Subject: small guarded filming quadcopter, 10,000 a year

Hello,

We sell FPV craft under our own label to hobby pilots and small film crews. They want a ducted 2.5-inch quadcopter (a "cinewhoop") for flying close to people and walls, indoors and on dry days up to 35 °C. We sell it without video set and battery, since pilots own those.

It has to take their gear. The video unit is 13 mm wide with holes on a 25.5 mm square. The camera is 20 mm wide with side screws 16 mm apart, and must tilt from 5 to 30 degrees. The set weighs 36 g and has two antennas with 3.5 mm stems. The four-cell pack gives 15.2 V, weighs 92 g, measures about 60 x 32 x 18 mm and has an XT30 plug. Set-up is over USB-C, control by 2.4 GHz ELRS handsets. The craft should report its position, and be visible at dusk.

As sold, it may weigh 220 g and measure 190 x 190 x 70 mm. Each rotor must give 3.3 N at full throttle, and their vibration must not show in the picture. It must stand a 50 N sideways knock on the guard, 30 N of push and pull at the battery plug, and landings at four times its flying weight. An owner should be able to take the camera section off with one hex key.

We bid this out again every year against two rivals, so the price has to hold: at most 110 dollars ex works.

The maker would be a general contract manufacturer: machining, sheet metal, plastics and rubber moulding, metal casting, surface finishing and electronics assembly, with the usual suppliers of motors, fasteners, cable and modules.

Regards

**Design reasoning**

**What flies, and what it must bear**

I set myself 183 g for the craft as sold. The pieces add up to about 199 g, an estimate still to be weighed. With the 36 g video set and the 92 g pack that is 327 g, or 3.2 N, so each rotor hovers at 0.8 N. Four times 3.3 N is 13.2 N, about four times the weight.

The other cases are 50 N on a ring, 30 N both ways at the plug, and 4 x 3.2 = 13 N if one foot takes a whole landing.

**Rotors under the deck, not over it**

Motors on top of a low plate are the common layout. They would lift the rings to the height of the lens and put the arms in the fast air below the blades. I hang the motors under the plate instead. The rings end 12 mm above the ground, and the camera pivots at 23.3 mm.

The propellers are 63 mm across in 66 mm bores, which leaves 1.5 mm at the tips. Fore and aft the motors stand 75 mm apart, so 9 mm is left between the bores. The same 75 mm across would leave no room for electronics, and the boards would have to go up under the battery. At 97.5 mm there is 31.5 mm between left and right bores. The guard is then 97.5 + 74.6 = 172 mm wide.

**Motor against propeller**

The motors are bought 1404 outrunners of 4,600 rpm/V, with the propeller straight on the bell. Their torque constant is 60 / (2π x 4,600) = 2.1 mN m/A. That gives 0.012 N m lasting at 6 A and 0.025 N m at 12 A. Hovering needs about 0.006 N m. Full thrust at 40,000 rpm needs about 0.025 N m, which is all the motor has.

Four motors at 12 A draw up to 48 A, but the XT30 is listed for 30 A. The processor therefore brings the sum down to 30 A after a second.

**A deck stiff enough for the tip gap**

An arm is about 38 mm long from root to motor, 12 mm wide on average and 2 mm thick. In aluminium, 3.3 N lifts its end by 3.3 x 38³ / (3 x 71,000 x 8.0) = 0.11 mm and swings the blades sideways by 0.07 mm of the 1.5 mm gap. Even if it were only 10 mm wide at the root, the stress would be 3.3 x 38 / 6.7 = 19 MPa, against about 160 MPa in fatigue.

Moulding the deck in polycarbonate would save a piece. At 2.3 GPa the same arm lifts 3 mm and tilts by 0.13 rad. The blades hang 15.5 mm below the arm, so they would swing 2 mm sideways into the ring.

Carbon laminate would save about 10 g. It lies outside the maker's trades, and buying it in works against the price. I choose 7075-T6, routed from sheet and anodised. Pockets 1.3 mm deep in the middle take out mass, and the arms stay full.

**One moulding for guard and tub**

Separate rings on posts would need more moulds, screws and assembly. The polycarbonate shell joins four rings, the electronics tub and the keel in one shot. Two slides form the boot-button flap and the USB opening. Light strips sit in a rebate under the rings' outer sides. Their LEDs and the orange markers serve visibility.

**Fitting a 35 mm board between round walls**

The main board carries the flight controller and four motor bridges. Set square and hard up against the camera bay, its rear corners would be 17.5 mm from the centre, where the tub's inner wall is at about 16.5 mm. Turned by 45 degrees, with its tips cut to 21.3 mm, it fits the wide place between front and rear rings. It hangs from the deck on grommets.

The rear board carries the XT30, the USB-C socket with its surge array, and the buzzer. Four spacers tie it to the deck, 14.5 mm ahead of the plug and 6.4 mm behind it. A 30 N push bends it by 30 x 14.5 x 6.4 / 20.9 = 133 N mm. Between the holes, 16 mm of 1.6 mm laminate carries that at about 20 MPa.

**A camera that floats**

A camera screwed to the frame would feel every rotor: 19,500 rpm in the hover is 325 Hz. I put the video set in a glass-filled nylon cradle on four hollow silicone dampers, two across its sides and two under the camera. It has about 1 mm free each way. I estimate that it rings at 27 to 70 Hz, well below the rotors. An arc slot sets the tilt.

Round it stand two cheeks, a nose bar, a rear arch and a canopy. A cheek milled from solid would need a block of about 73 x 35 x 16 mm, worked from both sides and mostly turned into chips. At 10,000 a year of each hand, die casting gives its windows, fins, scoop and bosses in one shot, and only the screw holes are machined. The price aim settles it. The arch is cast too. The nose bar is a plain turned piece.

**Small pieces by the ten thousand**

- Landing pads and video antenna holders are moulded TPU, which bends and returns.
- Propellers are moulded polycarbonate, 1.1 mm or more thick at mid-chord so that the mould fills. This costs some efficiency.
- Battery pads and markers are die-cut.
- The strap rails are milled 7075, since a strap pulled tight would make a plastic bridge creep.

**Wires and the order of building**

The deck is built upside down: motors, main board, rear board, then soldering in the open. Three 24 AWG leads run under each arm, taped, and enter the tub through a notch. An 18 AWG pair joins the boards.

The deck drops over two pins on the shell and slides back 1.2 mm, which takes the USB socket into the tail. The receiver and light plugs are then reached through the belly hatch, and four screws close its cover. The tail pod brings the position module. The cage is built on its own and goes in near the end; the propellers come last.

For service, four M2 socket screws free the cage, two from above and two through the bored front pads. All screws take the same 1.5 mm key.

**Check against the brief**

- Size: met, 172 x 172 x 60 mm against 190 x 190 x 70 mm.
- Near people: the rings surround the blade tips, but fingers can reach in from above and below; the buyer has to say whether grilles are needed.
- Mass: not shown until it is weighed, as the estimated 199 g is less than a tenth under the 220 g allowed. It is also 16 g over my own figure. The aluminium deck is the main cause.
- Thrust of 3.3 N: to be tested for the first second, and missed after it when all four rotors pull. The motor has no torque to spare. At 40,000 rpm (4,190 rad/s) the four shafts take 4 x 0.025 x 4,190 = 419 W, and 30 A at 15.2 V is 456 W; motors this small don't turn 92% of that into shaft power. Before release, the thick blades of the model that follows must give way to thinner, more efficient ones that hold 3.3 N in their ring on (30 - 2) / 4 = 7 A at 15.2 V, with 2 A kept for video set, boards and lights. They will be harder to mould, and whether blades this small can be that good is open until a thrust stand shows it. Full thrust now takes twice the motor's lasting torque, so the stand must also show how long the windings bear it.
- Video unit and camera: met as drawn, in rooms at least 13.3 and 20.2 mm wide, with their hole patterns. The 0.2 mm to spare at the camera is to be gauged on moulded cradles.
- Tilt: the slot gives 5 to 30 degrees. Room under the canopy above 15 degrees is to be tested with real cameras.
- Antenna stems: met, in 3.6 mm grooves.
- Pack and XT30: met. The strap leaves about 34 x 18.8 mm for 32 x 18 mm, and arch and socket leave 65 mm for 60 mm.
- USB-C: met, but the motor controllers can only be set up with the battery plugged in.
- ELRS and position: modules fitted; reception to be tested.
- Dusk visibility: to be tested.
- Steady picture: to be tested. I estimate that the arms ring at 235 to 270 Hz, which the rotors cross at 14,000 to 16,000 rpm, below hover speed.
- 50 N knock: to be tested on the moulded shell.
- 30 N at the plug: the board holds at 20 MPa, against some 350 MPa for FR4; its solder joints are to be tested.
- Landings: 13 N on a round pad is 0.5 MPa, which the pad takes, as TPU bears over 20 MPa. The whole craft is to be drop-tested.
- 35 °C in dry weather: to be tested. I estimate 74 to 79 °C at the main board under lasting high throttle, and the gyro's limit is 85 °C. The motors are unsealed.
- Camera section off with one key: met.
- Price: 110 dollars isn't shown until pieces, tools and assembly are costed. The one-piece shell, the cast cheeks and the sheet aluminium deck serve it.

design.py (build123d, millimetres) builds the pieces and their assembly, and ends with product, the parts list, where each made piece names the folder of its shop programs. Part 1 of 3:

FILE: design.py
"""Guarded 2.5-inch filming quadcopter without video set. The nose points to +y, the right side to +x."""

import math
from functools import cache

from build123d import *


# Outlines are lists of corners (u, v) or (u, v, radius). Belts are lists of circles (u, v, radius), hollow where the radius is negative.
# Symmetric shapes are given by their right half, from the tail to the nose.

# Layout
MOTOR_X, MOTOR_Y = 48.75, 37.5
DECK, PLATE_T = 27.0, 2.0
UNDER = DECK - PLATE_T
DRAFT, CAST_DRAFT = 1.0, 2.0
M2, M2_PITCH, M2_CLEAR, M2_TAP = 2.0, 0.4, 2.2, 1.6
HEAD_D, HEAD_H, KEY = 3.7, 1.2, 1.5
INSERT_D, INSERT_L = 3.0, 3.0  # the hole that a heat-set M2 insert takes; its knurl melts into the wall and is left off
LEAD_IN = 0.3
NUT_D, NUT_HOLE, NUT_FLANGE_D, NUT_FLANGE_T, NUT_SINK_D = 3.2, 3.1, 3.9, 0.6, 4.0
WASHER_D, WASHER_T = 5.0, 0.4  # captive on their screws

# Screw places, right side
CAGE_SCREW, CHIN_SCREW = (17.6, 18.0), (12.8, 61.2)
RAIL_X, RAIL_Y, RAIL_SPAN = 20.5, -20.5, 41.0
RAIL_FRONT, RAIL_REAR = (RAIL_X, RAIL_Y + RAIL_SPAN / 2), (RAIL_X, RAIL_Y - RAIL_SPAN / 2)
TAIL_SCREW, POD_SCREW, SPACER_AT = (9.4, -67.4), (9.9, -79.1), (9.5, -46.5)
BOARD_Y, BOARD_PITCH = -11.3, 25.5  # the 25.5 mm flight controller pattern, set diagonally
BOARD_REACH = BOARD_PITCH / math.sqrt(2)
BOARD_HOLES = [(BOARD_REACH, 0), (0, BOARD_REACH), (-BOARD_REACH, 0), (0, -BOARD_REACH)]

# Motor 1404, measured down from its mounting face
MOTOR_CIRCLE, PROP_CIRCLE = 9.0, 5.0  # four M2 to the arm, two M2 to the propeller
MOTOR_H, BASE_T, BELL_D, BELL_RIM = 13.0, 2.5, 18.2, 4.7
STATOR_D, STACK, STACK_TOP, TEETH, POLES = 14.0, 4.0, 5.6, 12, 14
TOOTH_W, TUBE_D, AIR_GAP, MAGNET_T = 1.2, 6.2, 0.2, 0.9  # N48SH magnets; the stack is of insulated 0.2 electrical steel
BEARING_D, BEARING_W, BEARING_TOPS = 5.0, 2.5, (1.2, 7.8)
SHAFT_D, STUD_D, STUD_L = 2.0, 1.5, 4.0

# Propeller: radius, leading edge, trailing edge, blade angle, thickness
HUB_D, HUB_H, BLADES = 10.0, 5.8, 3
BLADE_LEVEL = -2.5
BLADE = [(3.5, 2.9, -2.7, 21, 3.0), (5.4, 3.6, -3.0, 25, 2.4), (7.5, 4.4, -3.5, 27, 1.9), (12, 6.4, -5.4, 25, 1.5), (18, 6.8, -6.8, 21, 1.35),
         (23, 6.3, -6.2, 19, 1.25), (28, 5.5, -4.6, 17, 1.2), (31.5, 4.8, -3.2, 16, 1.2)]  # the root flares into the hub
# share of the chord from the trailing edge, and of the swell: full in the middle so that the mould fills, and thin at both edges
AEROFOIL, BLADE_EDGE = [(0, 0), (0.04, 0.5), (0.1, 0.84), (0.2, 0.96), (0.4, 1), (0.7, 1), (0.88, 0.92), (0.96, 0.68), (1, 0.3)], 0.3
PROP_D = 63.0

# Main plate
MOTOR_PAD = [(-1.6, -8.8, 2), (0.7, -8.3, 1.5), (3.0, -6.0, 0.6), (2.8, -2.8, 1.6), (6.0, -3.0, 0.6), (8.3, -0.7, 1.5), (5.9, 9.6, 1),
             (-0.6, 9.6, 1), (-3.0, 6.0, 0.6), (-2.8, 2.8, 1.6), (-6.0, 3.0, 0.6), (-8.1, 0.9, 1.5), (-8.3, -1.3, 2)]
PLATE_END, PLATE_FRONT = -71.0, 10.0
PLATE_TAIL = [(12.9, PLATE_END, 0.6), (14.7, -49, 2), (23.3, -43.8, 1), (23.3, -37.8, 1), (19.6, -34, 2), (19.6, -25, 2), (23, -22, 1.6)]
PLATE_WAIST = [(24.6, -2.2, 2), (24.6, 2.2, 2)]
PLATE_NOSE = [(20.3, 18.4, 1.5), (19, 21.2, 1.2), (15, 21.2, 1.5), (15, 11.8, 1.6), (9.2, PLATE_FRONT, 2)]
SHAFT_HOLE = 5.0
POCKET_DEPTH, POCKET_R = 1.3, 2.2  # in the underside, between ribs that join the arms
POCKETS = [[(9.5, -7.5), (12.5, -4.5), (12.5, 2.5)], [(10, -25.5), (13.2, -22.5), (13.2, -15.5)],
           [(5.5, -56), (5.5, -42.5), (12.4, -42.5), (12.4, -33)], [(5.6, -69.5), (5.6, -65)]]
PILOT, PILOT_D, PILOT_H, PILOT_PLAY, DECK_SLIDE = (20.3, 15.6), 1.4, 0.9, 0.1, 1.2  # the shell's two pins run in blind slots of the plate
SOCKET_Y, SOCKET_W, SOCKET_L, SOCKET_PITCH, SOCKET_PLAY = -61.0, 10.2, 5.2, 5.0, 0.2  # XT30

# Guard shell
BELLY, BAND, RING_TOP = 5.0, 8.3, 12.0
BORE_R, RING_R, MOUTH_R, REBATE, REBATE_X = 33.0, 37.3, 2.6, 2.3, 36.0
WALL, WALL_DRAFT = 1.3, 0.75
FLOOR = BELLY + 1.5
RINGS = [(10.2, -70.5, 3), (19, -69.3, -4), (MOTOR_X, -MOTOR_Y, RING_R), (100, 0, -25), (MOTOR_X, MOTOR_Y, RING_R), (20, 77.5, -7.5), (10.2, 73, 3)]
TUB_R, TUB_X, TUB_FRONT, TAIL_END = 33.5, 24.5, 11.8, -86.6
TUB = [(11.3, TAIL_END + 0.8, 0.8), (MOTOR_X, -MOTOR_Y, -TUB_R), (TUB_X - 3, -11.5, 3), (TUB_X - 3, 11.5, 3), (*CAGE_SCREW, 2.6), (14.3, TUB_FRONT + 0.7, -0.7)]
TUB_ROOM = [(10.5, -71.8, 1.2), (MOTOR_X, -MOTOR_Y, -TUB_R - WALL), (TUB_X - 3, -11.5, 3 - WALL), (TUB_X - 3, 11.5, 3 - WALL), (20.4, 13.4, 1),
            (17.4, 13.4, 1), (15.3, TUB_FRONT - WALL + 1, -1)]
TAIL_TILT, TAIL_START = 15.0, (-71.7, 26.6)
TAIL_UNDERSIDE = [(-73.9, BELLY), (-75.7, 14.3), (-87, 20.1)]
COVE_R, COVES = 3.0, [((TUB_X + 0.1, -12), (TUB_X + 0.1, 12)), ((13.3, -70), (14.8, -47))]  # blends from the webs into the tub's wall, and their feet
WING_X, WING_REAR, WING_FRONT = 13.6, -80.0, -67.0
WING_RECESS, WING_RECESS_TOP = [(8.8, -77), (11.8, -77), (11.8, -74.3), (8.8, -74.3)], 13.2
PORT_X, PORT_FACE, PORT_HEEL, PORT_CHIN, PORT_TOP = 7.8, -84.6, -74.3, 11.0, 20.5
USB_FACE, USB_Z, USB_W, USB_H, USB_L, USB_PLAY = -84.4, 13.8, 8.94, 3.2, 7.3, 0.3  # USB-C receptacle
BAY = [(12.3, TUB_FRONT + 0.4, 1), (12.3, 73.6, 5)]
KEEL, KEEL_REAR, CHIN_Y = 2.5, 19.0, 78.4
KEEL_PLAN = [(13.6, KEEL_REAR, 3), (13.6, 56, 1), (16.7, 57.2, 1.5), (16.7, 66, 4), (10.4, 74.8, 2)]
CHIN = [(KEEL + 0.3, [(10, 68), (7, 74.4)]), (BAND - 0.8, [(12.4, 68), (8, CHIN_Y - 0.1)]),
        (BAND, [(12.6, 68), (8.1, CHIN_Y)]), (RING_TOP - 0.6, [(11, 68), (7.4, 75.5)])]  # height, and the plan there
CHIN_SLOT = [(1, 75.3), (6, 75.3), (6, 76.7), (1, 76.7)]
BOSS_D, CHIN_BOSS_D, POD_BOSS_D, BOSS_CORE_D, TIP_ROOM, TIP_ROOM_D = 5.8, 7.0, 5.0, 3.4, 7.0, 2.6
BAY_FLOOR = KEEL + 1.5
WEB_TOP = RING_TOP - 1.9
WEB_POCKETS = [[(24.6, -12.6, 0.7), (29.5, -8.2, 9), (37, -4.5, 0.8), (37, 4.5, 0.8), (29.5, 8.2, 9), (24.6, 12.6, 0.7)],
               [(44.4, -2.2, 1), (56, -2.6, 9), (64, -5.5, 9), (73.5, -12.4, 0.8), (70.6, 0, 20),
                (73.5, 12.4, 0.8), (64, 5.5, 9), (56, 2.6, 9), (44.4, 2.2, 1)],
               [(13.8, 46.5, 0.6), (15.4, 46.5, 0.6), (17.7, 53, 9), (23, 61, 9), (33.6, 70.4, 0.5), (17.2, 68.2, 1), (17.2, 56.4, 1), (13.8, 55.2, 0.6)],
               [(13.8, 21, 0.6), (18.8, 21, 0.6), (15.4, 28.6, 0.6), (13.8, 28.6, 0.6)]]
MARKER, MARKER_T = [(60, 0, 0.7), (70, -4.7, 0.7), (70, 4.7, 0.7)], 0.5
MARKER_SEAT = RING_TOP - MARKER_T - 0.3
LEAD_NOTCH_Y, LEAD_NOTCH_W, LEAD_NOTCH_H, LEAD_NOTCH_FLARE = 8.1, 6.2, 1.6, 15.0
REAR_NOTCH = [(14.5, -26), (19.5, -27), (22, -22), (17, -20.5)]
VIDEO_NOTCH_W = 10.0  # down to the floor: the video plug passes under the cradle
GROOVE_R, GROOVE_W = 34.5, 1.6  # round the rear rings, for the light strips' leads
GROOVE_RUNS = [(24, 45, GROOVE_R + GROOVE_W), (45, 72, RING_R + 5)]  # from and to which angle, and the outer radius
GROOVE_END = [(10, -53.8), (17.3, -53.8), (16, -50.6), (10, -50.6)]
FLAP_Y, FLAP_W, FLAP_TOP, FLAP_BOTTOM, FLAP_GAP = -52.0, 2.4, 22.6, 17.0, 1.0
FLAP_PAD_TOP, FLAP_RELIEF = 19.0, [(-12, -56), (-13.45, -56), (-13.95, -48), (-12, -48)]  # leaves 0.6 of the wall to bend
HATCH = [(3.6, -60.8, 2), (6.2, -56.4, 1.5), (10.6, -56.4, 2), (11.8, -40, 4), (12.8, -29, 6), (20.8, -14, 2), (20.8, -8, 2), (2.4, 9.6, 2)]  # bares every plug but the satellite module's
COVER_FRONT_SCREW, COVER_REAR_SCREW = (11.0, 6.8), (8.6, -60.0)
COVER, COVER_T = [(11.6, -63.2, 2.5), (13.1, -40, 4), (14.1, -29.4, 6), (22.2, -14.4, 2.5), (22.2, -7, 3), (13, 10.9, 2.5)], 1.2
VENTS, VENT_W, VENT_PITCH = [10, 18, 22, 18, 10], 2.2, 5.0
COAX_HOLE, COAX_HOLE_D = (4.7, -77.6), 3.0  # a U.FL plug passes
CLIP_POCKET = [(3.5, -81, 1), (3.5, -74, 1)]  # takes the aerial holder and its screw's washer

# Landing pads
PAD_D, PEG_D, PEG_L = 7.0, 4.0, 3.5
PADS = [(40.2, 0), (16.8, -60.1)]
FRONT_PAD, CHIN_SEAT, CHIN_BORE = (7.5, 9.0), 5.8, 4.2
FRONT_SPIGOT_D, FRONT_SPIGOT_L = 5.6, 0.8

# Light strip
STRIP_Z, STRIP_T = (5.7, BAND - 0.05), 1.6

# Strap, rails and battery pads
RAIL_W, RAIL_FOOT_W, RAIL_END, RAIL_FOOT_H, RAIL_H, RAIL_GAP = 3.0, 4.8, 2.5, 2.8, 5.2, 2.6
RAIL_RAMP, RAIL_ARCH = 2.6, 3.6  # from a screw to where the upper and the lower slope start
STRAP_Y, STRAP_W, STRAP_T, STRAP_TOP, STRAP_TAB = -22.0, 15.0, 1.0, 47.8, 4.0
BATTERY_PAD = [(2.6, -21.3, 0.5), (4.6, -22.6, 0.5), (12.8, -17, 1), (12.8, 17, 1), (4.6, 22.6, 0.5), (2.6, 21.3, 0.5),
               (2.6, 15.8, 0.5), (5.8, 13.4, 1), (5.8, -13.4, 1), (2.6, -15.8, 0.5)]
BATTERY_PAD_T = 1.5

# Tail pod and receiver antenna
POD_SIDE = [(-67.5, DECK), (-67.7, DECK + 1), (-73.9, 32), (-86.2, 28.4), (-86.9, 20)]
POD_PLAN, POD_LEAN, POD_H, POD_WALL, POD_SEAT = [(8.7, -18), (8.7, 0.8), (6.9, 2.4), (6.9, 8)], 19.0, 5.6, 1.2, 26.2
POD_CORNER, POD_LEDGE, POD_LEDGE_H = [(6.6, -87.5), (12, -82.1), (12, -90), (6.6, -90)], [(8.2, -13.6), (9.1, -12.7), (9.1, 0.2)], 2.4
AERIAL_Y, AERIAL_Z, AERIAL_REACH, AERIAL_WIRE, AERIAL_TIP, AERIAL_COLLAR = -85.8, 7.6, 26.2, 1.0, 1.6, 1.4
CLIP_X, CLIP_Z, CLIP_SEAT, CLIP_SCREW, CLIP_EYE = (9.0, 11.5), (5.6, 10.3), 8.4, (0, -76.8), 1.3
SLEEVE_D, SLEEVE_L = 3.0, 2.5  # the screw clamps on it, and squeezes the silicone by a tenth
CLIP_PLAN = [(3.3, -74.6, 1), (3.3, -79, 2), (7.5, -79.6, 3), (11.5, -81.6, 2), (11.5, -89, 0.5),
             (9, -89, 0.5), (9, -83.6, 1), (6, -81.8, 1.5), (2.6, -81.6, 1)]

# Cheeks, as (y, z)
CHEEK_IN, CHEEK_OUT, CHEEK_REAR, CHEEK_BEVEL = 12.3, 14.6, 9.8, 0.9
CHEEK = [(12.8, RING_TOP), (71.5, RING_TOP), (80.4, 13.6), (82.6, 18.4), (73.8, 44.4), (60, 46.6), (48, 47.3), (26, 47.3), (24, 44.4), (21.5, 44.4),
         (16, 47.2), (CHEEK_REAR, 47.2), (CHEEK_REAR, 36.6), (12.8, 34.3)]
CHEEK_WINDOWS = [[(67.6, 41.7, 1), (57.5, 42.6, 1), (51, 37.4, 1), (51.8, 35, 0.8), (71.4, 32.1, 1)],
                 [(72.6, 28.4, 1), (53.8, 30.7, 0.8), (59.2, 15.9, 1), (75.4, 15.9, 1.5), (77.2, 19, 1.5)],
                 [(23, 39.3, 1), (17, 43.7, 1), (14.4, 43.2, 1), (16.8, 35, 1), (21.2, 35, 1)]]
CHEEK_BAR, CHEEK_BAR_H = [(74, 31.4), (48.6, 34.9), (49.9, 31.6), (75.1, 28.5)], 0.7
SCOOP_X, SCOOP_T = 17.7, 1.2
SCOOP = [(37.1, 34.8), (25.3, 34.8), (27.6, 28.8), (33.5, 26.6), (36.8, 17.2), (34.4, 15.2), (35, 13), (45, 13)]
SCOOP_SECTION = [(CHEEK_OUT - 0.2, 34.6), (SCOOP_X, 31), (SCOOP_X, 15.3), (CHEEK_OUT - 0.2, 13.3)]
GILL = [(45.8, 33), (26, 33), (23.8, 29.3), (29.5, 15.6), (52.4, 15.6)]
FINS, FIN_T = (19.3, 23.8, 28.3), 1.3
NOSE_SCREW, UPPER_SCREW, SIDE_SCREW, ARCH_SCREW = (79.1, 16.8), (53.4, 44.3), (26.9, 42.1), (12.0, 42.0)
FOOT_H, CHEEK_PAD = 2.4, [(CHEEK_OUT - 0.2, 56.5, 68, RING_TOP + 0.1, 13.6), (16.6, 59.4, 67.5, RING_TOP + 0.2, 13.4)]  # x, both y, both z
LUG_TOP, LUG_X, LUG_W, FORK_W, FORK_TIP = 15.9, 10.0, 6.0, 7.4, 2.4
SIDE_BOSS_D, SIDE_BOSS_H, ARCH_BOSS_L, ARCH_HOLE_DEPTH = 4.6, 1.2, 4.4, 6.2
CANOPY_STOPS, CANOPY_STOP_D = [(65.5, 43.8), (46.2, 45.9)], 1.8  # keep the canopy from turning on its screws
NOSE_BAR_D, NOSE_BAR_MID, NOSE_BAR_MID_L, NOSE_BAR_THREAD = 4.2, 5.0, 13.0, 5.0
NOSE_SPIGOT_D, NOSE_SPIGOT_L = 3.2, 0.8

# Rear arch, as (x, z)
ARCH_Y, ARCH_SINK = 6.8, 1.5
ARCH = [(8, 39.6, 1), (10, 37.6, 0.6), (13.6, 37.6), (14.2, 38.4), (16.5, 38, 0.5), (16.5, 46, 1), (18.8, 50.8, 0.4),
        (17.3, 51.9, 0.4), (14.6, 46.6, 0.6), (12.2, 46.6, 0.6), (5, 53.6, 0.8)]
HORN = [(CHEEK_REAR, [(14.8, 38.6), (16.4, 38.6), (16.4, 46), (18.4, 50.4), (17.2, 51.3), (14.8, 46.5)]),
        (13.3, [(14.9, 45), (16, 45), (16, 45.8), (16.2, 46.4), (15.2, 46.8), (14.9, 46.1)])]
ARCH_WINDOW = [(8.4, 42.4, 0.6), (9.4, 43.6, 0.6), (9.4, 45.2, 0.6), (3.7, 51.2, 0.8)]

# Canopy: y, then the corners (x, z) of its section from the eaves up
ROOF = [(77, [(9.1, 43), (8.8, 45.6), (3.6, 50.7)]), (62.5, [(10.9, 45), (10.6, 47.7), (4.4, 54.2)]), (45, [(12.25, 46), (12.1, 50.6), (6.7, 54.8)])]
ROOF_ROOM = [(78, [(7.8, 38), (7.5, 44.8), (3, 49.2)]), (62.5, [(9.7, 38), (9.4, 47.1), (3.9, 53)]), (44, [(9.4, 38), (9.1, 51.3), (6.3, 53.6)])]
ROOF_RIM = [(45.7, 55.5), (46.6, 47.9), (62.5, 46.6), (68, 45.9), (71.5, 45.5), (76, 51.6)]
ROOF_FLANGE = [(46.6, 47.9), (47.5, 45), (50.4, 41.3), (54.6, 41.3), (57.4, 44.6), (67.2, 44.8),
               (68, 45.9), (67.2, 46.7), (60.4, 47.4), (59.6, 48.2), (47.6, 49.3)]
ROOF_WINDOW = [(5.5, 49.3), (9, 51.6), (9, 58.3), (4.9, 61.6)]
ROOF_NOTCH = [(4.8, 44), (3, 47.4)]
ROOF_RIB, RIB_PITCH, RIB_T = [(62.4, 52.6), (62.4, 54), (50.6, 55.9), (48.2, 54.5), (48.2, 53.2), (51, 51), (59.5, 51)], 3.5, 1.1

# Video antenna holders, as (y, z)
HOLDER_X, HOLDER_WEB = 17.2, 1.2
HOLDER = [(59.2, 45.4), (58.4, 47.2), (47, 48.8), (44, 47.5), (25.4, 47.5), (23.3, 42), (27.5, 35.9), (45, 35.9), (49.3, 40.6), (54, 40)]
HOLDER_RECESSES = [[(39.3, 44.9), (30.5, 44.9), (31.6, 35), (41.2, 35)], [(47.7, 50), (46.4, 50), (49.2, 39), (50.5, 39)]]
ARM_ROOT, ARM_RISE, ARM_SPLAY, ARM_L, ARM_W, ARM_T, STEM_D = (13.0, 45.2, 45.2), 37.0, 25.0, 18.0, 7.2, 4.2, 3.6
ARM_BEVEL, ARM_WINDOW, LIPS, LIP_GAP = 1.6, (7.4, 15.8), (9, 13.6), 1.8  # the lead passes between the lips, the stem slides in behind them
LIP_DEPTHS, LIP_RAMP = (-1.7, -0.7, 0.1), 1.4  # back, foot and crest: the crests stand 0.3 into a 3.5 stem

# Cradle and dampers
CRADLE_WALL = 1.25
CRADLE_ROOM = [(6.7, 0), (6.7, 20), (8.35, 22.5), (8.35, 38), (6.7, 40), (6.7, 46), (10.1, 49.5), (10.1, 90)]  # takes a video unit 13 wide and a camera 20 wide
CRADLE_FLOOR = [(13.4, 10.4), (47, 10.4), (54.5, 17.4), (74, 17.4)]
CRADLE_TOP = [(74, 19), (70.8, 19.6), (70.8, 23.4), (68, 25.4), (68, 28.4), (69.4, 30.6), (66.4, 41), (62, 43), (57, 41.8), (53, 38.8), (49, 38.4), (46, 43),
              (37, 45), (15.8, 45), (13.4, 42.6)]
CRADLE_WINDOW = [(23, 15, 2), (37.5, 15, 2), (37.5, 35.5, 2), (23, 35.5, 2)]
CAMERA_BOSS, CAMERA_BOSS_X = [(70.6, 19.7), (70.6, 23.3), (67.8, 25.3), (67.5, 28.1), (64, 28.1), (61.3, 25), (61.3, 21), (64.5, 19.7)], 13.5
CAMERA_WELL = (56, 65)  # the camera's heel dips through the floor as it tilts
CAMERA_PIVOT, CAMERA_SCREWS, CAMERA_TILT = (64.6, 23.3), 16.0, (5, 30)
VIDEO_CENTRE, VIDEO_PITCH = (29.8, 28.9), 25.5  # the 25.5 mm video unit pattern
DAMPER_D, DAMPER_L, DAMPER_NECK, DAMPER_GRIP, DAMPER_HEAD, DAMPER_VENT = 6.0, 3.8, 4.3, 1.2, 5.4, 1.3
DAMPER_WALL = 0.5
DAMPER_HEADS = (1.2, 2.2)
SIDE_DAMPER, FRONT_DAMPER = (34.6, 41.2), (6.6, 70.4)
SHELF_TOP = CRADLE_FLOOR[-1][1] - DAMPER_L
SWAY = 1.3  # degrees each way that the cradle rocks on its dampers

# Boards
MAIN_BOARD_Z, MAIN_BOARD_T, MAIN_BOARD_SIDE, MAIN_BOARD_TIP, GROMMET_HOLE, GROMMET_D = 18.4, 1.6, 35.0, 21.3, 4.0, 5.4
MAIN_BOARD_FLANK = [(17.8, -6.95, 3), (MAIN_BOARD_TIP, -1.3, 2)]  # keeps 1.2 from the tub's wall
BOARD_SLEEVE_L = 8.0  # the screws tighten on these sleeves, which squeeze the grommets by a twentieth
GROMMET_LOW = UNDER - BOARD_SLEEVE_L
REAR_BOARD_Z, REAR_BOARD_T = USB_Z + USB_H / 2, 1.6
REAR_BOARD_TOP = REAR_BOARD_Z + REAR_BOARD_T
REAR_BOARD = [(5.7, -83.2, 1), (5.7, -70.2, 1), (11.4, -70.2, 2), (13, -44, 2)]
SPACER_D, SPACER_L = 4.0, UNDER - REAR_BOARD_TOP  # two ahead of the battery's socket and two behind it take the plug's push and pull
SOCKET_TAIL = 1.8
BUTTON_X = -10.7  # the side button's stem ends 0.15 short of the flap, and travels 0.2
BUTTON_RELIEF = [(-12.7, -48.8, 1), (-12.1, -49.8, 1), (-12.1, -58.7)]  # the left edge steps back, clear of the flap's tip as it pushes the stem home
TAB_NECK, TAB_X, TAB_START, TAB_END, CAPACITOR, POWER_IN = 9.5, 12.3, -19.8, -32.4, (-4.0, -23.2), (9.9, -22.8)  # on the main board, from its middle
PHASE_REACH, PHASE_PITCH, POWER_OUT = 16.0, 4.2, (9.3, -60.0)
PLUG_T, HEADER_H, PLUG_H = 2.9, 4.25, 6.3  # JST SH, upright: the header, and with its plug in
LOOM_OUT, VIDEO_OUT = (-4.9, -41.1), (6.9, -41.1)  # under the main board
LOOM_IN, RECEIVER_PLUG, LIGHT_PLUG, SATELLITE_PLUG = (0, -47.1), (0, -53.0), (7.0, -53.0), (0, -73.0)  # under the rear board, the last on it
VIDEO_PLUG_Y = 24.0
CAPACITOR_D, CAPACITOR_L = 6.3, 9.0
WIRE_PAD, WIRE_HOLE = 3.4, 1.8  # for 18 AWG
BUZZER_Y, BUZZER_SIDE, BUZZER_H = -67.5, 5.0, 2.5
LEAD_D, LEAD_PITCH, POWER_LEAD_D, SIGNAL_D = 1.4, 1.45, 2.3, 0.6  # 24, 18 and 30 AWG in silicone
TAPE_L, TAPE_W, TAPE_T, TAPE_IN = 9.6, 6.0, 0.2, 13.0
RECEIVER, RECEIVER_Y, COAX_SOCKET = (10.0, 10.0, 3.0), -67.0, (3.0, -3.3)

SIDE = Plane.YZ  # outlines in (y, z), raised along x
END = Plane(origin=(0, 0, 0), x_dir=(1, 0, 0), z_dir=(0, -1, 0))  # outlines in (x, z), raised toward the tail
SLOPE = Plane(origin=(0, *TAIL_START), x_dir=(1, 0, 0), z_dir=(0, -math.sin(math.radians(TAIL_TILT)), math.cos(math.radians(TAIL_TILT))))
ARM = Plane(origin=ARM_ROOT, x_dir=(0, -math.cos(math.radians(ARM_RISE)), math.sin(math.radians(ARM_RISE))), z_dir=(1, 0, 0))
MOTORS = [(-MOTOR_X, MOTOR_Y), (MOTOR_X, MOTOR_Y), (MOTOR_X, -MOTOR_Y), (-MOTOR_X, -MOTOR_Y)]
MOTOR_HOLES = [(MOTOR_CIRCLE / 2, 0), (0, MOTOR_CIRCLE / 2), (-MOTOR_CIRCLE / 2, 0), (0, -MOTOR_CIRCLE / 2)]
PROP_HOLES = [(PROP_CIRCLE / 2, 0), (-PROP_CIRCLE / 2, 0)]


def pair(*points):
    """Each point of the right side, then its twin on the left."""
    return [(side * p[0], *p[1:]) for p in points for side in (1, -1)]


def whole(half):
    """The closed outline of which this is the right half."""
    return [*half, *[(-p[0], *p[1:]) for p in reversed(half)]]


def oblong(u0, u1, v0, v1, radius=0):
    return [(u0, v0, radius), (u1, v0, radius), (u1, v1, radius), (u0, v1, radius)]


def joined(runs):
    """A wire of arcs (start, middle, end) and sharp corners (point,), with straight lines between them."""
    edges = []
    for run, following in zip(runs, runs[1:] + runs[:1]):
        if len(run) == 3:
            edges.append(Edge.make_three_point_arc(*run))
        edges.append(Edge.make_line(run[-1], following[0]))
    return Wire(edges)


def outline(corners, grow=0.0):
    """The wire through corners, moved outward by grow."""
    if sum(a[0] * b[1] - b[0] * a[1] for a, b in zip(corners, corners[1:] + corners[:1])) < 0:
        corners = corners[::-1]
    points, runs = [Vector(*c[:2]) for c in corners], []
    for k, (corner, point) in enumerate(zip(corners, points)):
        into, out = (point - points[k - 1]).normalized(), (points[(k + 1) % len(points)] - point).normalized()
        turn = math.atan2(into.cross(out).Z, into.dot(out))
        outward = Vector(into.Y + out.Y, -into.X - out.X).normalized()
        point += outward * (grow / math.cos(turn / 2))
        if len(corner) > 2 and corner[2]:
            radius = math.copysign(corner[2], turn) + grow
            leg = radius * math.tan(turn / 2)
            runs.append((point - into * leg, point - outward * (radius / math.cos(turn / 2) - radius), point + out * leg))
        else:
            runs.append((point,))
    return joined(runs)


def belt(circles, grow=0.0):
    """The wire that runs anticlockwise round circles and straight between them, moved outward by grow."""
    normals = []
    for a, b in zip(circles, circles[1:] + circles[:1]):
        normals.append(math.atan2(b[1] - a[1], b[0] - a[0]) - math.acos((a[2] - b[2]) / math.dist(a[:2], b[:2])))
    runs = []
    for k, (u, v, radius) in enumerate(circles):
        sweep = (normals[k] - normals[k - 1]) % math.copysign(math.tau, radius)
        runs.append([Vector(u + (radius + grow) * math.cos(a), v + (radius + grow) * math.sin(a)) for a in (normals[k - 1] + sweep * t for t in (0, 0.5, 1))])
    return joined(runs)


def ribbon(points, thickness, radius):
    """The face of a band along points, with that radius inside its bends."""
    points, left, right = [Vector(*p) for p in points], [], []
    ways = [(b - a).normalized() for a, b in zip(points, points[1:])]
    for point, into, out in zip(points, ways[:1] + ways, ways + ways[-1:]):
        turn = math.atan2(into.cross(out).Z, into.dot(out))
        aside = Vector(-into.Y - out.Y, into.X + out.X).normalized() * (thickness / 2 / math.cos(turn / 2))
        for side, corners in ((1, left), (-1, right)):
            corner = point + aside * side
            corners.append((corner.X, corner.Y, (radius + thickness * (turn * side < 0)) * (abs(turn) > 1e-6)))
    return Face(outline(right + left[::-1]))


def drafted(shape, start, end, draft=DRAFT, plane=Plane.XY, kind=outline, grow=0.0):
    """An outline raised from start to end along the plane's normal; it narrows by the draft, or widens if that is negative."""
    first = plane.offset(start) * kind(shape, grow)
    if not draft:
        return Solid.extrude(Face(first), plane.z_dir * (end - start))
    return Solid.make_loft([first, plane.offset(end) * kind(shape, grow - abs(end - start) * math.tan(math.radians(draft)))], ruled=True)


def across(side_view, half_width):
    """An outline in (y, z), drawn out to both sides."""
    return drafted(side_view, -half_width, half_width, 0, SIDE)


def post(at, diameter, start, end, draft=DRAFT, plane=Plane.XY):
    """A drafted round boss or core pin, of that diameter at its start."""
    base = Plane(plane.from_local_coords((*at, start)), x_dir=plane.x_dir, z_dir=plane.z_dir * math.copysign(1, end - start))
    if not draft:
        return Solid.make_cylinder(diameter / 2, abs(end - start), base)
    return Solid.make_cone(diameter / 2, diameter / 2 - abs(end - start) * math.tan(math.radians(draft)), abs(end - start), base)


def insert_seat(at, face, way, room, plane=Plane.XY):
    """A lead-in, the insert's hole down to its shoulder, and room for the screw's tip; way is 1 or -1, into the piece."""
    mouth = post(at, INSERT_D + 4 * LEAD_IN, face - way * LEAD_IN, face + way * 2 * LEAD_IN, 45, plane)
    return mouth.fuse(post(at, INSERT_D, face, face + way * INSERT_L, 0, plane), post(at, TIP_ROOM_D, face, face + way * room, DRAFT, plane))


def faceted(sections):
    """Flat facets between sections, each a list of points in space."""
    return Solid.make_loft([Wire.make_polygon(s) for s in sections], ruled=True)


def twins(*solids):
    """Each solid of the right side, and its mirror image."""
    return [t for s in solids for t in (s, s.mirror(Plane.YZ))]


def on_slope(y):
    return TAIL_START[1] + (y - TAIL_START[0]) * math.tan(math.radians(TAIL_TILT))


GROMMETS = [(x, y + BOARD_Y) for x, y in BOARD_HOLES]
SUNK_NUTS = GROMMETS + pair(SPACER_AT)  # each nut's flange lies on the far side from its screw
NUTS = SUNK_NUTS + pair(RAIL_REAR)
SPACERS = pair(SPACER_AT, TAIL_SCREW)
RIM_SCREWS = pair(CAGE_SCREW, RAIL_FRONT)
PLATE_SCREWS = RIM_SCREWS + pair(TAIL_SCREW)
HATCH_SCREWS = pair(COVER_FRONT_SCREW, COVER_REAR_SCREW)
POD_INSERT = on_slope(POD_SCREW[1] - INSERT_D / 2) - 0.1


# Airframe

def plate_outline():
    front = [(MOTOR_X + x, MOTOR_Y + y, r) for x, y, r in MOTOR_PAD]
    rear = [(x, -y, r) for x, y, r in reversed(front)]
    return whole(PLATE_TAIL + rear + PLATE_WAIST + front + PLATE_NOSE)


def socket_outline(grow=0.0, radius=0.0):
    """The XT30's keyed shroud."""
    x, y, key = SOCKET_W / 2 + grow, SOCKET_L / 2 + grow, 1.3
    return [(u, SOCKET_Y + v, radius) for u, v in [(x, -y), (x, y), (key - x, y), (-x, y - key), (-x, key - y), (key - x, -y)]]


def pocket_outlines():
    return [outline(whole([(x, y, POCKET_R) for x, y in half])) for half in POCKETS]


def pilot_slots():
    slot = SlotCenterToCenter(DECK_SLIDE, PILOT_D + PILOT_PLAY, rotation=90, mode=Mode.PRIVATE).wire()
    return [Pos(x, y - DECK_SLIDE / 2) * slot for x, y in pair(PILOT)]


def make_main_plate():
    with BuildPart() as plate:
        with BuildSketch():
            add(Face(outline(plate_outline())))
            add(Face(outline(socket_outline(SOCKET_PLAY, 0.8))), mode=Mode.SUBTRACT)
        extrude(amount=PLATE_T)
        with BuildSketch():
            add([Face(wire) for wire in pocket_outlines() + pilot_slots()])
        extrude(amount=POCKET_DEPTH, mode=Mode.SUBTRACT)
        with Locations(*MOTORS):
            Hole(SHAFT_HOLE / 2)
            with Locations(*MOTOR_HOLES):
                Hole(M2_CLEAR / 2)
        with Locations(*PLATE_SCREWS):
            Hole(M2_CLEAR / 2)
        with Locations(*pair(RAIL_REAR)):
            Hole(NUT_HOLE / 2)
        with Locations(*[(x, y, PLATE_T) for x, y in SUNK_NUTS]):
            CounterBoreHole(NUT_HOLE / 2, NUT_SINK_D / 2, NUT_FLANGE_T)
    return plate.part


def duct():
    """The room of one propeller: a bell mouth above the throat and a slight flare below it."""
    with BuildPart() as room:
        with BuildSketch(Plane.XZ):
            with BuildLine():
                lip = (BORE_R + 0.05, RING_TOP - MOUTH_R)
                Polyline((BORE_R + MOUTH_R, RING_TOP), (BORE_R + MOUTH_R, RING_TOP + 1), (0, RING_TOP + 1), (0, 0), (BORE_R + 0.4, 0), (BORE_R, BAND), lip)
                RadiusArc(lip, (BORE_R + MOUTH_R, RING_TOP), MOUTH_R + 0.15)
            make_face()
        revolve()
    return room.part


def cove(start, end):
    """A hollow blend between a web and the tub's wall, which runs out toward the bell mouths and the web's edge."""
    run = Vector(*end) - Vector(*start)
    with BuildPart() as blend:
        with BuildSketch(Plane((*start, RING_TOP), x_dir=(run.Y, -run.X, 0), z_dir=-run)):
            with BuildLine():
                toe, top = (COVE_R, -0.05), (-0.15, COVE_R)
                Polyline(toe, (COVE_R, -0.5), (-0.6, -0.5), (-0.6, COVE_R), top)
                RadiusArc(top, toe, -1.2 * COVE_R)
            make_face()
        extrude(amount=-run.length)
        add([post(at, 2 * (BORE_R + MOUTH_R - 0.5), RING_TOP - 0.6, RING_TOP + COVE_R + 1, -45) for at in MOTORS[1:3]], mode=Mode.SUBTRACT)
        add(drafted(whole(RINGS), RING_TOP - 0.6, RING_TOP + COVE_R + 1, 10, kind=belt, grow=-0.5), mode=Mode.INTERSECT)
    return blend.part.solid()


def behind_tail():
    """The air under the tail's overhang."""
    return across([(TAIL_UNDERSIDE[0][0], -9), *TAIL_UNDERSIDE, (-120, TAIL_UNDERSIDE[-1][1]), (-120, -9)], 20)


@cache
def shell_rooms():
    """The hollows that open upward: electronics tub, tail, port housing, the cage's bay, and the notch for the video lead."""
    tub = drafted(whole(TUB_ROOM), UNDER + 4, FLOOR, WALL_DRAFT, kind=belt, grow=0.05)
    tail = drafted(whole([(10.7, TAIL_END + WALL, 1), (11.3, -69, 1)]), UNDER + 4, 12) & across([(-66, 11), (-88, 22.3), (-88, 40), (-66, 40)], 20)
    port = drafted(oblong(WALL - PORT_X, PORT_X - WALL, PORT_FACE + WALL - 0.2, -70, 0.8), UNDER + 4, FLOOR, 0.5)
    over_port_floor = across([(-66, CLIP_SEAT + 1.2), (-78, CLIP_SEAT + 1.2), (-88, 17), (-88, 40), (-66, 40)], 20)
    notch = drafted(oblong(-VIDEO_NOTCH_W / 2, VIDEO_NOTCH_W / 2, TUB_FRONT - 2, TUB_FRONT + 2), FLOOR + 0.3, UNDER + 1, -DRAFT)
    return [tub, tail, port & over_port_floor, drafted(whole(BAY), RING_TOP + 0.5, BAY_FLOOR), notch]


@cache
def lead_grooves():
    """Grooves in the underside, which take the light strips' leads into the tub."""
    with BuildPart() as groove:
        for start, end, outer in GROOVE_RUNS:
            with BuildSketch(Plane(origin=(MOTOR_X, -MOTOR_Y, 0), x_dir=(-1, 0, 0), z_dir=(0, 1, 0)).rotated((0, 0, start))):
                Polygon((GROOVE_R, BAND), (outer, BAND), (outer + 0.1, BELLY - 1), (GROOVE_R - 0.1, BELLY - 1), align=None)
            revolve(axis=Axis((MOTOR_X, -MOTOR_Y, 0), (0, 0, 1)), revolution_arc=end - start)
        add(drafted(GROOVE_END, BELLY - 1, BAND))
    return twins(groove.part)


def flap_slit():
    """The slit round the button flap in the left wall."""
    y0, y1 = FLAP_Y - FLAP_W / 2, FLAP_Y + FLAP_W / 2
    slit = [(y0, FLAP_TOP, 0.45), (y0 - FLAP_GAP, FLAP_TOP, 0.45), (y0 - FLAP_GAP, FLAP_BOTTOM - FLAP_GAP, 1.5), (y1 + FLAP_GAP, FLAP_BOTTOM - FLAP_GAP, 1.5),
            (y1 + FLAP_GAP, FLAP_TOP, 0.45), (y1, FLAP_TOP, 0.45), (y1, FLAP_BOTTOM, 0.5), (y0, FLAP_BOTTOM, 0.5)]
    return drafted(slit, -12.3, -15.4, -0.6, SIDE)


def chin_bore():
    return post(CHIN_SCREW, CHIN_BORE, CHIN_SEAT, 0, -DRAFT) + post(CHIN_SCREW, FRONT_SPIGOT_D + 0.1, KEEL + FRONT_SPIGOT_L + 0.1, 0, -DRAFT)


def port_opening():
    return drafted(oblong(-USB_W / 2, USB_W / 2, USB_Z - USB_H / 2, USB_Z + USB_H / 2, 1.3),
                   -USB_FACE - USB_L + 0.5, -PORT_FACE + 1, -0.6, END, grow=USB_PLAY - 0.05)


def guard_rings():
    """Four rings in one band, with a rebated skirt under it, and the keel and chin under the cage."""
    rings, bore = whole(RINGS), duct()
    middle = lambda half_width: oblong(-half_width, half_width, -99, 99)
    with BuildPart() as guard:
        add(drafted(rings, BAND, RING_TOP, kind=belt))
        chamfer(guard.edges().group_by(Axis.Z)[-1], 0.4)
        add(drafted(rings, BAND, BELLY, kind=belt) & drafted(middle(REBATE_X), BAND, BELLY))
        add(drafted(rings, BAND, BELLY, kind=belt, grow=-REBATE) - drafted(middle(REBATE_X - 2), BAND + 1, 0, 0))
        add(drafted(whole(KEEL_PLAN), BELLY, KEEL, 8))
        add(faceted([[(x, y, z) for x, y in whole(half)] for z, half in CHIN]))
        with Locations(*MOTORS):
            add(bore, mode=Mode.SUBTRACT)
    return guard.part


def tub_body():
    """The tub under the main plate and the tail pod, with its coves and wings, still solid."""
    step = PLATE_END - 0.15
    rim = [(30, UNDER), (PLATE_END - 0.1, UNDER), (step, on_slope(step)), (-95, on_slope(-95)), (-95, 0), (30, 0)]
    wing = oblong(-WING_X, WING_X, WING_REAR, WING_FRONT)
    return [*twins(*[cove(*foot) for foot in COVES]), drafted(whole(TUB), UNDER + 2, BAND, -WALL_DRAFT, kind=belt, grow=-0.03) & across(rim, 40),
            drafted(wing, BAND, TAIL_UNDERSIDE[1][1]), drafted(wing, BAND, BELLY)]


def port_housing():
    plan = whole([(PORT_X - 0.7, PORT_FACE - 0.1), (PORT_X, PORT_FACE + 0.6), (PORT_X, PLATE_END - 1)])
    side = [(PLATE_END, BELLY), (PORT_HEEL, BELLY), (PORT_FACE - 1, PORT_CHIN + 0.75), (PORT_FACE - 1, PORT_TOP + 1), (PLATE_END, PORT_TOP + 1)]
    return drafted(plan, PORT_TOP, BELLY) & across(side, PORT_X + 2)

def shell_bosses():
    in_tail = across([(-70, 12.5), (-85, 20.2), (-85, on_slope(-85)), (-70, on_slope(-70))], 12.2)
    return [*twins(post(RAIL_FRONT, BOSS_D, UNDER, FLOOR - 0.5, -0.7), post(TAIL_SCREW, BOSS_D - 0.2, REAR_BOARD_Z, FLOOR - 0.5, -0.7),
                   post(CHIN_SCREW, CHIN_BOSS_D, RING_TOP, BAY_FLOOR - 0.5, -DRAFT), post(POD_SCREW, POD_BOSS_D, DECK, RING_TOP + 2, -0.6) & in_tail),
            *[post(at, BOSS_D, FLOOR - 0.5, BELLY + INSERT_L + 0.8) for at in HATCH_SCREWS],
            post(CLIP_SCREW, BOSS_D - 0.2, CLIP_SEAT + 1, CLIP_SEAT + INSERT_L + 0.6),
            *twins(post(PILOT, PILOT_D, UNDER, UNDER + PILOT_H, 10))]


def shell_screw_holes():
    """Seats for the inserts, with room for the screws' tips; the tall bosses are cored from below."""
    bosses = [(at, UNDER) for at in RIM_SCREWS] + [(at, REAR_BOARD_Z) for at in pair(TAIL_SCREW)]
    return [[post(at, BOSS_CORE_D, 0, top - TIP_ROOM - 1.4, WALL_DRAFT) for at, top in bosses],
            [insert_seat(at, top, -1, TIP_ROOM) for at, top in bosses],
            twins(post(POD_SCREW, INSERT_D, DECK + 1, POD_INSERT - INSERT_L, 0), post(POD_SCREW, TIP_ROOM_D, DECK + 1, POD_SEAT - TIP_ROOM + 0.3)),
            twins(chin_bore(), post(CHIN_SCREW, M2_CLEAR, CHIN_SEAT, RING_TOP + 1, -DRAFT)),
            [insert_seat(at, BELLY, 1, INSERT_L + 2) for at in HATCH_SCREWS]]


def underside_hollows():
    """Pockets in the webs, the pads' sockets, the hatch, and the aerial holder's seat."""
    return [twins(*[drafted(pocket, BELLY - 0.5, WEB_TOP) for pocket in WEB_POCKETS], *[post(at, PEG_D, BELLY, WEB_TOP) for at in PADS]),
            [drafted(whole(HATCH), BELLY - 0.5, FLOOR + 0.1), *lead_grooves()],
            [drafted(whole(CLIP_POCKET), BELLY - 0.5, CLIP_SEAT), insert_seat(CLIP_SCREW, CLIP_SEAT, 1, INSERT_L + 2), post(COAX_HOLE, COAX_HOLE_D, 0, USB_Z, 0)]]


def top_recesses():
    """Flared notches for the motor leads, wide enough for the deck's slide; recesses for the markers; slots in the chin."""
    middles = [side * LEAD_NOTCH_Y + DECK_SLIDE / 2 for side in (1, -1)]
    notches = [oblong(TUB_X - 2.5, TUB_X + 2.5, y - LEAD_NOTCH_W / 2, y + LEAD_NOTCH_W / 2) for y in middles]
    return [twins(*[drafted(notch, UNDER - LEAD_NOTCH_H, UNDER + 1, -LEAD_NOTCH_FLARE) for notch in notches], drafted(REAR_NOTCH, UNDER - LEAD_NOTCH_H, UNDER + 1, -3),
                  drafted(MARKER, MARKER_SEAT, RING_TOP + 1, -3, grow=0.25), drafted(CHIN_SLOT, BAND + 0.3, RING_TOP + 1, -2))]


@cache
def make_guard_shell():
    rings, hollows = guard_rings(), [*shell_screw_holes(), *underside_hollows(), *top_recesses()]
    flap_tip = oblong(FLAP_Y - FLAP_W / 2 + 0.15, FLAP_Y + FLAP_W / 2 - 0.15, FLAP_BOTTOM + 0.3, FLAP_PAD_TOP)
    with BuildPart() as shell:
        add(rings)
        for body in tub_body():
            add(body)
        add(behind_tail(), mode=Mode.SUBTRACT)
        add(twins(drafted(WING_RECESS, BELLY, WING_RECESS_TOP)), mode=Mode.SUBTRACT)
        add(port_housing())
        add(shell_rooms(), mode=Mode.SUBTRACT)
        add(shell_bosses())
        for hollow in hollows:
            add(hollow, mode=Mode.SUBTRACT)
        add(drafted(flap_tip, -14, -15.3, 8, SIDE))
        add(drafted(FLAP_RELIEF, FLAP_PAD_TOP, UNDER + 1, -0.55), mode=Mode.SUBTRACT)
        add([flap_slit(), port_opening()], mode=Mode.SUBTRACT)
    return shell.part


def make_belly_cover():
    with BuildPart() as cover:
        add(drafted(whole(COVER), 0, -COVER_T, 10))
        add(drafted(whole(HATCH), 0, 1.2, 5, grow=-0.3) - drafted(whole(HATCH), 0, 1.2, -5, grow=-1.5))
        with BuildSketch(Plane.XY.offset(-COVER_T)):
            for k, length in enumerate(VENTS):
                with Locations(((k - 2) * VENT_PITCH, BOARD_Y - 0.5)):
                    SlotOverall(length, VENT_W, rotation=90)
            with Locations(*HATCH_SCREWS):
                Circle(M2_CLEAR / 2)
        extrude(amount=COVER_T, mode=Mode.SUBTRACT)
    return cover.part


def make_landing_pad():
    with BuildPart() as pad:
        with BuildSketch(Plane.XZ):
            Polygon((0, 0), (PAD_D / 2 - 0.7, 0), (PAD_D / 2 - 0.3, 0.4), (PAD_D / 2, BELLY), (PEG_D / 2 - 0.05, BELLY), (PEG_D / 2 - 0.1, BELLY + PEG_L - 0.6),
                    (PEG_D / 2 - 0.4, BELLY + PEG_L), (0.8, BELLY + PEG_L), (0.7, 2.4), (0, 2.4), align=None)
        revolve()
    return pad.part


def make_front_pad():
    width, length = FRONT_PAD
    with BuildPart() as pad:
        add(drafted(oblong(-width / 2, width / 2, -length / 2, length / 2, 3), KEEL, 0, 15))
        add(post((0, 0), FRONT_SPIGOT_D, KEEL, KEEL + FRONT_SPIGOT_L, 5))
        add(post((0, 0), CHIN_BORE, CHIN_SEAT, -1, -DRAFT), mode=Mode.SUBTRACT)  # the cage's screw comes out through it
    return pad.part


def make_marker():
    with BuildPart() as marker:
        with BuildSketch():
            add(Face(outline(MARKER)))
        extrude(amount=MARKER_T)
    return marker.part


def make_light_strip():
    low, high = STRIP_Z
    with BuildPart() as strip:
        add(drafted(whole(RINGS), high, low, kind=belt, grow=STRIP_T - REBATE))
        chamfer(strip.edges().group_by(Axis.Z)[0], 0.6)
        add(drafted(whole(RINGS), BAND, BELLY, kind=belt, grow=0.02 - REBATE), mode=Mode.SUBTRACT)
        split(bisect_by=Plane.YZ.offset(REBATE_X + 3))
    return strip.part


def rail_plan():
    foot, waist, screw = RAIL_FOOT_W / 2, RAIL_W / 2, RAIL_SPAN / 2
    end = [(foot - 0.9, screw + RAIL_END), (foot, screw + RAIL_END - 0.9), (foot, screw - RAIL_RAMP), (waist, screw - RAIL_RAMP - 2.6, 2.5)]
    return whole([(p[0], -p[1], *p[2:]) for p in end] + end[::-1])


def make_strap_rail():
    screw = RAIL_SPAN / 2
    with BuildPart() as rail:
        with BuildSketch():
            add(Face(outline(rail_plan())))
        extrude(amount=RAIL_H)
        with BuildSketch(SIDE):
            Polygon(*whole([(screw - RAIL_ARCH, 0), (screw + 4, 0), (screw + 4, RAIL_FOOT_H), (screw - RAIL_RAMP, RAIL_FOOT_H),
                            (screw - RAIL_RAMP - RAIL_H + RAIL_FOOT_H, RAIL_H)])[:-1], (RAIL_ARCH - screw, 0), (RAIL_ARCH + RAIL_GAP - screw, RAIL_GAP),
                    (screw - RAIL_ARCH - RAIL_GAP, RAIL_GAP), align=None)
        extrude(amount=RAIL_FOOT_W, both=True, mode=Mode.INTERSECT)
        with Locations((0, screw), (0, -screw)):
            Hole(M2_CLEAR / 2)
    return rail.part


def make_battery_pad():
    with BuildPart() as pad:
        with BuildSketch():
            add(Face(outline(BATTERY_PAD)))
        extrude(amount=BATTERY_PAD_T)
    return pad.part


def make_battery_strap():
    """Sewn round the right rail, over the battery, under the left rail, and laid back on itself."""
    inner, outer = RAIL_X - RAIL_W / 2 - STRAP_T / 2 - 0.02, RAIL_X + RAIL_W / 2 + STRAP_T / 2 + 0.02
    low, high, lap = DECK + RAIL_GAP - STRAP_T / 2 - 0.02, DECK + RAIL_H + 1, STRAP_TOP + STRAP_T - 0.05
    runs = [[(inner + 0.2, high + 9), (outer, high), (outer, low), (RAIL_X - 0.5, low)],
            [(RAIL_X, low), (inner, low), (inner, high), (inner - 1, STRAP_TOP), (1 - inner, STRAP_TOP), (-inner, high), (-inner, low), (-RAIL_X, low)],
            [(0.5 - RAIL_X, low), (-outer, low), (-outer, high), (0.2 - inner, lap), (STRAP_TAB - STRAP_W / 2, lap)]]
    with BuildPart() as strap:
        for run in runs:
            with BuildSketch(END):
                add(ribbon(run, STRAP_T, 0.05))
            extrude(amount=STRAP_W / 2, both=True)
        with Locations((STRAP_TAB - STRAP_W / 2, 0, lap)):
            Cylinder(STRAP_W / 2 - 0.05, STRAP_T + 0.02)
        # two rows of stitches
        flank = Vector(0.2 - inner + outer, 0, lap - high)
        for origin, way, length in ((Vector(1.5 - inner, 0, lap), Vector(1, 0, 0), 14), (Vector(-outer, 0, high), flank.normalized(), flank.length - 1)):
            with BuildSketch(Plane(origin, x_dir=way, z_dir=way.cross(Vector(0, 1, 0))).offset(STRAP_T / 2 - 0.2)):
                with Locations((length / 2, 0)), GridLocations(2, STRAP_W - 2.6, int(length / 2), 2):
                    Rectangle(1.3, 0.35)
            extrude(amount=0.5, mode=Mode.SUBTRACT)
        with BuildSketch(Plane.XY.offset(lap + STRAP_T / 2 - 0.2)):
            with Locations((STRAP_TAB - STRAP_W / 2, 0)), PolarLocations(STRAP_W / 2 - 1.3, 9, -80, 180):
                Rectangle(0.35, 1.3)
        extrude(amount=0.5, mode=Mode.SUBTRACT)
    return strap.part


def under_pod():
    """All that lies under the pod's rim."""
    return across([(-40, DECK), (PLATE_END - 0.1, DECK), (PLATE_END - 0.3, on_slope(PLATE_END - 0.3)), (-110, on_slope(-110)), (-110, 0), (-40, 0)], 40)


def pod_room():
    side = [(-69.7, DECK - 0.2), (-74.3, 30.5), (-84.8, 27.7), (-85.4, 20), (-69.5, 20)]
    return across(side, 12) & drafted(whole([(POD_PLAN[0][0] - POD_WALL, -18), (POD_PLAN[0][0] - POD_WALL, -0.2), (5.6, 1.5), (5.6, 8)]),
                                      -1, POD_H, POD_LEAN, SLOPE, grow=0.3)


def make_tail_pod():
    with BuildPart() as pod:
        add(across([*POD_SIDE, (POD_SIDE[0][0], 20)], 12) & drafted(whole(POD_PLAN), -1, POD_H + 1, POD_LEAN, SLOPE, grow=0.35))
        add(twins(drafted(POD_CORNER, 20, 34, -12, grow=-1)), mode=Mode.SUBTRACT)
        add(drafted(whole(POD_LEDGE), 0, POD_LEDGE_H, POD_LEAN, SLOPE, grow=0.4))
        flange = whole([(11.3, TAIL_END - 0.1), (12.1, TAIL_END + 0.7), (13.1, PLATE_END - 0.4)])
        add(drafted(flange, 21, 30) & Solid.make_box(40, 40, POD_WALL + 1, Plane(SLOPE.from_local_coords((-20, -30, -1)), x_dir=(1, 0, 0), z_dir=SLOPE.z_dir)))
        add(twins(post(POD_SCREW, 4.4, 22, POD_SEAT)))
        add([under_pod(), pod_room()], mode=Mode.SUBTRACT)
        add(twins(post(POD_SCREW, 3.9, POD_SEAT, 34, -2), post(POD_SCREW, M2_CLEAR, 20, 30, 0)), mode=Mode.SUBTRACT)
        add(across([(-88, 24.3), (-86.3, 24.6), (-86.1, 25.6), (-85.9, 30), (-88, 30)], 4.6), mode=Mode.SUBTRACT)  # thumb notch
    return pod.part


def make_aerial_holder():
    low, high = CLIP_Z
    with BuildPart() as holder:
        with BuildSketch(Plane.XY.offset(low)):
            add(Face(outline(whole(CLIP_PLAN))))
        extrude(amount=high - low)
        with BuildSketch(SIDE):
            Polygon((-70, low), (-70, CLIP_SEAT), (-80.4, CLIP_SEAT), (-83.4, high), (-90, high), (-89, high - 1.2), (-86.8, low), align=None)
            with Locations((AERIAL_Y, AERIAL_Z)):  # closed eyes, stretched over the antenna's tips onto its collars
                Circle(CLIP_EYE / 2, mode=Mode.SUBTRACT)
        extrude(amount=CLIP_X[1], both=True, mode=Mode.INTERSECT)
        with Locations(CLIP_SCREW):
            Hole(SLEEVE_D / 2)
    return holder.part


# Camera cage

def scoop():
    """The air scoop on a cheek, and the ramp of the fins ahead of it, both still solid."""
    hood = drafted(SCOOP, CHEEK_OUT - 0.2, SCOOP_X + 1, CAST_DRAFT, SIDE) & drafted(SCOOP_SECTION, -60, -10, 0, END)
    (front_top, top), (front_low, low) = GILL[0], GILL[-1]
    front = lambda z: front_top + (front_low - front_top) * (top - z) / (top - low)
    ramp = faceted([[(CHEEK_OUT - 0.2, front(z) + 0.4, z), (SCOOP_X - SCOOP_T - 0.05, front(z) - 6.5, z),
                     (SCOOP_X - SCOOP_T - 0.05, front(z) - 9.5, z), (CHEEK_OUT - 0.2, front(z) - 9.5, z)]
                    for z in (FINS[0] - 2, FINS[-1] + 1.8)])
    return [hood, ramp]


def gill_room():
    """The way for the air through the cheek, under the scoop."""
    section = [(CHEEK_IN - 1, 34), (CHEEK_OUT, 32.7), (SCOOP_X - SCOOP_T, 30.5), (SCOOP_X - SCOOP_T, 16.2), (CHEEK_OUT, 15.3), (CHEEK_IN - 1, 15)]
    return drafted(GILL, CHEEK_IN - 0.5, SCOOP_X, CAST_DRAFT, SIDE) & drafted(section, -60, -10, 0, END)


def damper_seat():
    return [post(SIDE_DAMPER, DAMPER_D + 1.8, CHEEK_IN - 0.5, CHEEK_OUT - DAMPER_GRIP, 10, SIDE),
            post(SIDE_DAMPER, DAMPER_NECK + 0.2, CHEEK_IN, CHEEK_OUT, 3, SIDE)]


def nose_socket():
    return post(NOSE_SCREW, NOSE_SPIGOT_D + 0.2, CHEEK_IN, CHEEK_IN + NOSE_SPIGOT_L + 0.1, 3, SIDE)


def fins():
    """Three fins across the gill, drafted toward the core."""
    sections = [oblong(15, 60, z - FIN_T / 2, z + FIN_T / 2) for z in FINS]
    return [drafted(fin, CHEEK_OUT, CHEEK_IN - 1, CAST_DRAFT, SIDE) + drafted(fin, CHEEK_OUT, SCOOP_X, -CAST_DRAFT, SIDE) for fin in sections]


def cheek_feet():
    """The foot on the main plate, and the pad on the shell."""
    x, y = CAGE_SCREW
    half = [(CHEEK_OUT - 0.2 - x, 4.4), (-2, 2.6), (1.4, 2.4), (2.5, 1.1)]
    plan = [(x + u, y - v) for u, v in half] + [(x + u, y + v) for u, v in reversed(half)]
    slab = oblong(0, 40, DECK, DECK + FOOT_H)
    return [drafted(plan, DECK - 1, DECK + 4, 0) & drafted(slab, x, x + 4, 0.7, SIDE).fuse(drafted(slab, x, CHEEK_IN, -0.7, SIDE)),
            faceted([[(u, y0, low), (u, y1, low), (u, y1, high), (u, y0, high)] for u, y0, y1, low, high in CHEEK_PAD])]


def damper_fork():
    x, y = FRONT_DAMPER
    neck = DAMPER_NECK / 2
    shelf = drafted(oblong(y - FORK_W / 2, y + FORK_W / 2, SHELF_TOP - DAMPER_GRIP, SHELF_TOP), x - FORK_TIP, CHEEK_IN, -1.7, SIDE, grow=-0.1)
    mouth = [(x, y - neck), (x, y + neck), (x - DAMPER_NECK, y + neck + 0.2), (x - DAMPER_NECK, y - neck - 0.2)]
    return shelf.cut(post((x, y), DAMPER_NECK, RING_TOP, SHELF_TOP + 1, 0), drafted(mouth, RING_TOP, SHELF_TOP + 1, 0))


def cheek_bosses():
    """Inside: the lug for the chin screw, bosses for the side and arch screws, and the canopy's stops."""
    return [drafted(oblong(CHIN_SCREW[1] - LUG_W / 2, CHIN_SCREW[1] + LUG_W / 2, RING_TOP, LUG_TOP), CHEEK_IN, LUG_X, CAST_DRAFT, SIDE),
            post(SIDE_SCREW, SIDE_BOSS_D, CHEEK_IN, CHEEK_IN - SIDE_BOSS_H, 5, SIDE),
            *[post(at, CANOPY_STOP_D, CHEEK_IN, CHEEK_IN - SIDE_BOSS_H, 3, SIDE) for at in CANOPY_STOPS],
            drafted(oblong(CHEEK_REAR, CHEEK_REAR + ARCH_BOSS_L, ARCH_SCREW[1] - 2.5, ARCH_SCREW[1] + 2.5), CHEEK_IN, ARCH_SCREW[0] - 2.3, CAST_DRAFT, SIDE)]


@cache
def cheek_casting():
    with BuildPart() as cheek:
        add(drafted(CHEEK, CHEEK_IN, CHEEK_OUT, CAST_DRAFT, SIDE))
        nose = [e for e in cheek.faces().sort_by(Axis.X)[-1].edges() if e.center().Y > CHIN_SCREW[1] and e.center().Z > RING_TOP + 2]
        chamfer(nose, CHEEK_BEVEL)
        add(drafted(CHEEK_BAR, CHEEK_OUT - 0.1, CHEEK_OUT + CHEEK_BAR_H, 10, SIDE))
        add([drafted(window, CHEEK_IN, CHEEK_OUT + 1, -3, SIDE) for window in CHEEK_WINDOWS], mode=Mode.SUBTRACT)
        add(scoop())
        add(gill_room() - fins(), mode=Mode.SUBTRACT)
        add([*cheek_feet(), damper_fork(), *cheek_bosses()])
        add([*damper_seat(), nose_socket()], mode=Mode.SUBTRACT)
    return cheek.part


def make_right_cheek():
    with BuildPart() as cheek:
        add(cheek_casting())
        add([post(at, d, 10, CHEEK_OUT + 1, 0, SIDE) for at, d in ((NOSE_SCREW, M2_CLEAR), (UPPER_SCREW, M2_CLEAR), (SIDE_SCREW, M2))], mode=Mode.SUBTRACT)
        add([post(CAGE_SCREW, M2_CLEAR, DECK - 1, DECK + FOOT_H + 1, 0), post(CHIN_SCREW, M2, RING_TOP - 1, LUG_TOP + 1, 0),
             post(ARCH_SCREW, M2, 1 - CHEEK_REAR, -CHEEK_REAR - ARCH_HOLE_DEPTH, 0, END)], mode=Mode.SUBTRACT)
    return cheek.part


def make_left_cheek():
    with BuildPart() as cheek:
        add(make_right_cheek())
        mirror(about=Plane.YZ, mode=Mode.REPLACE)
    return cheek.part
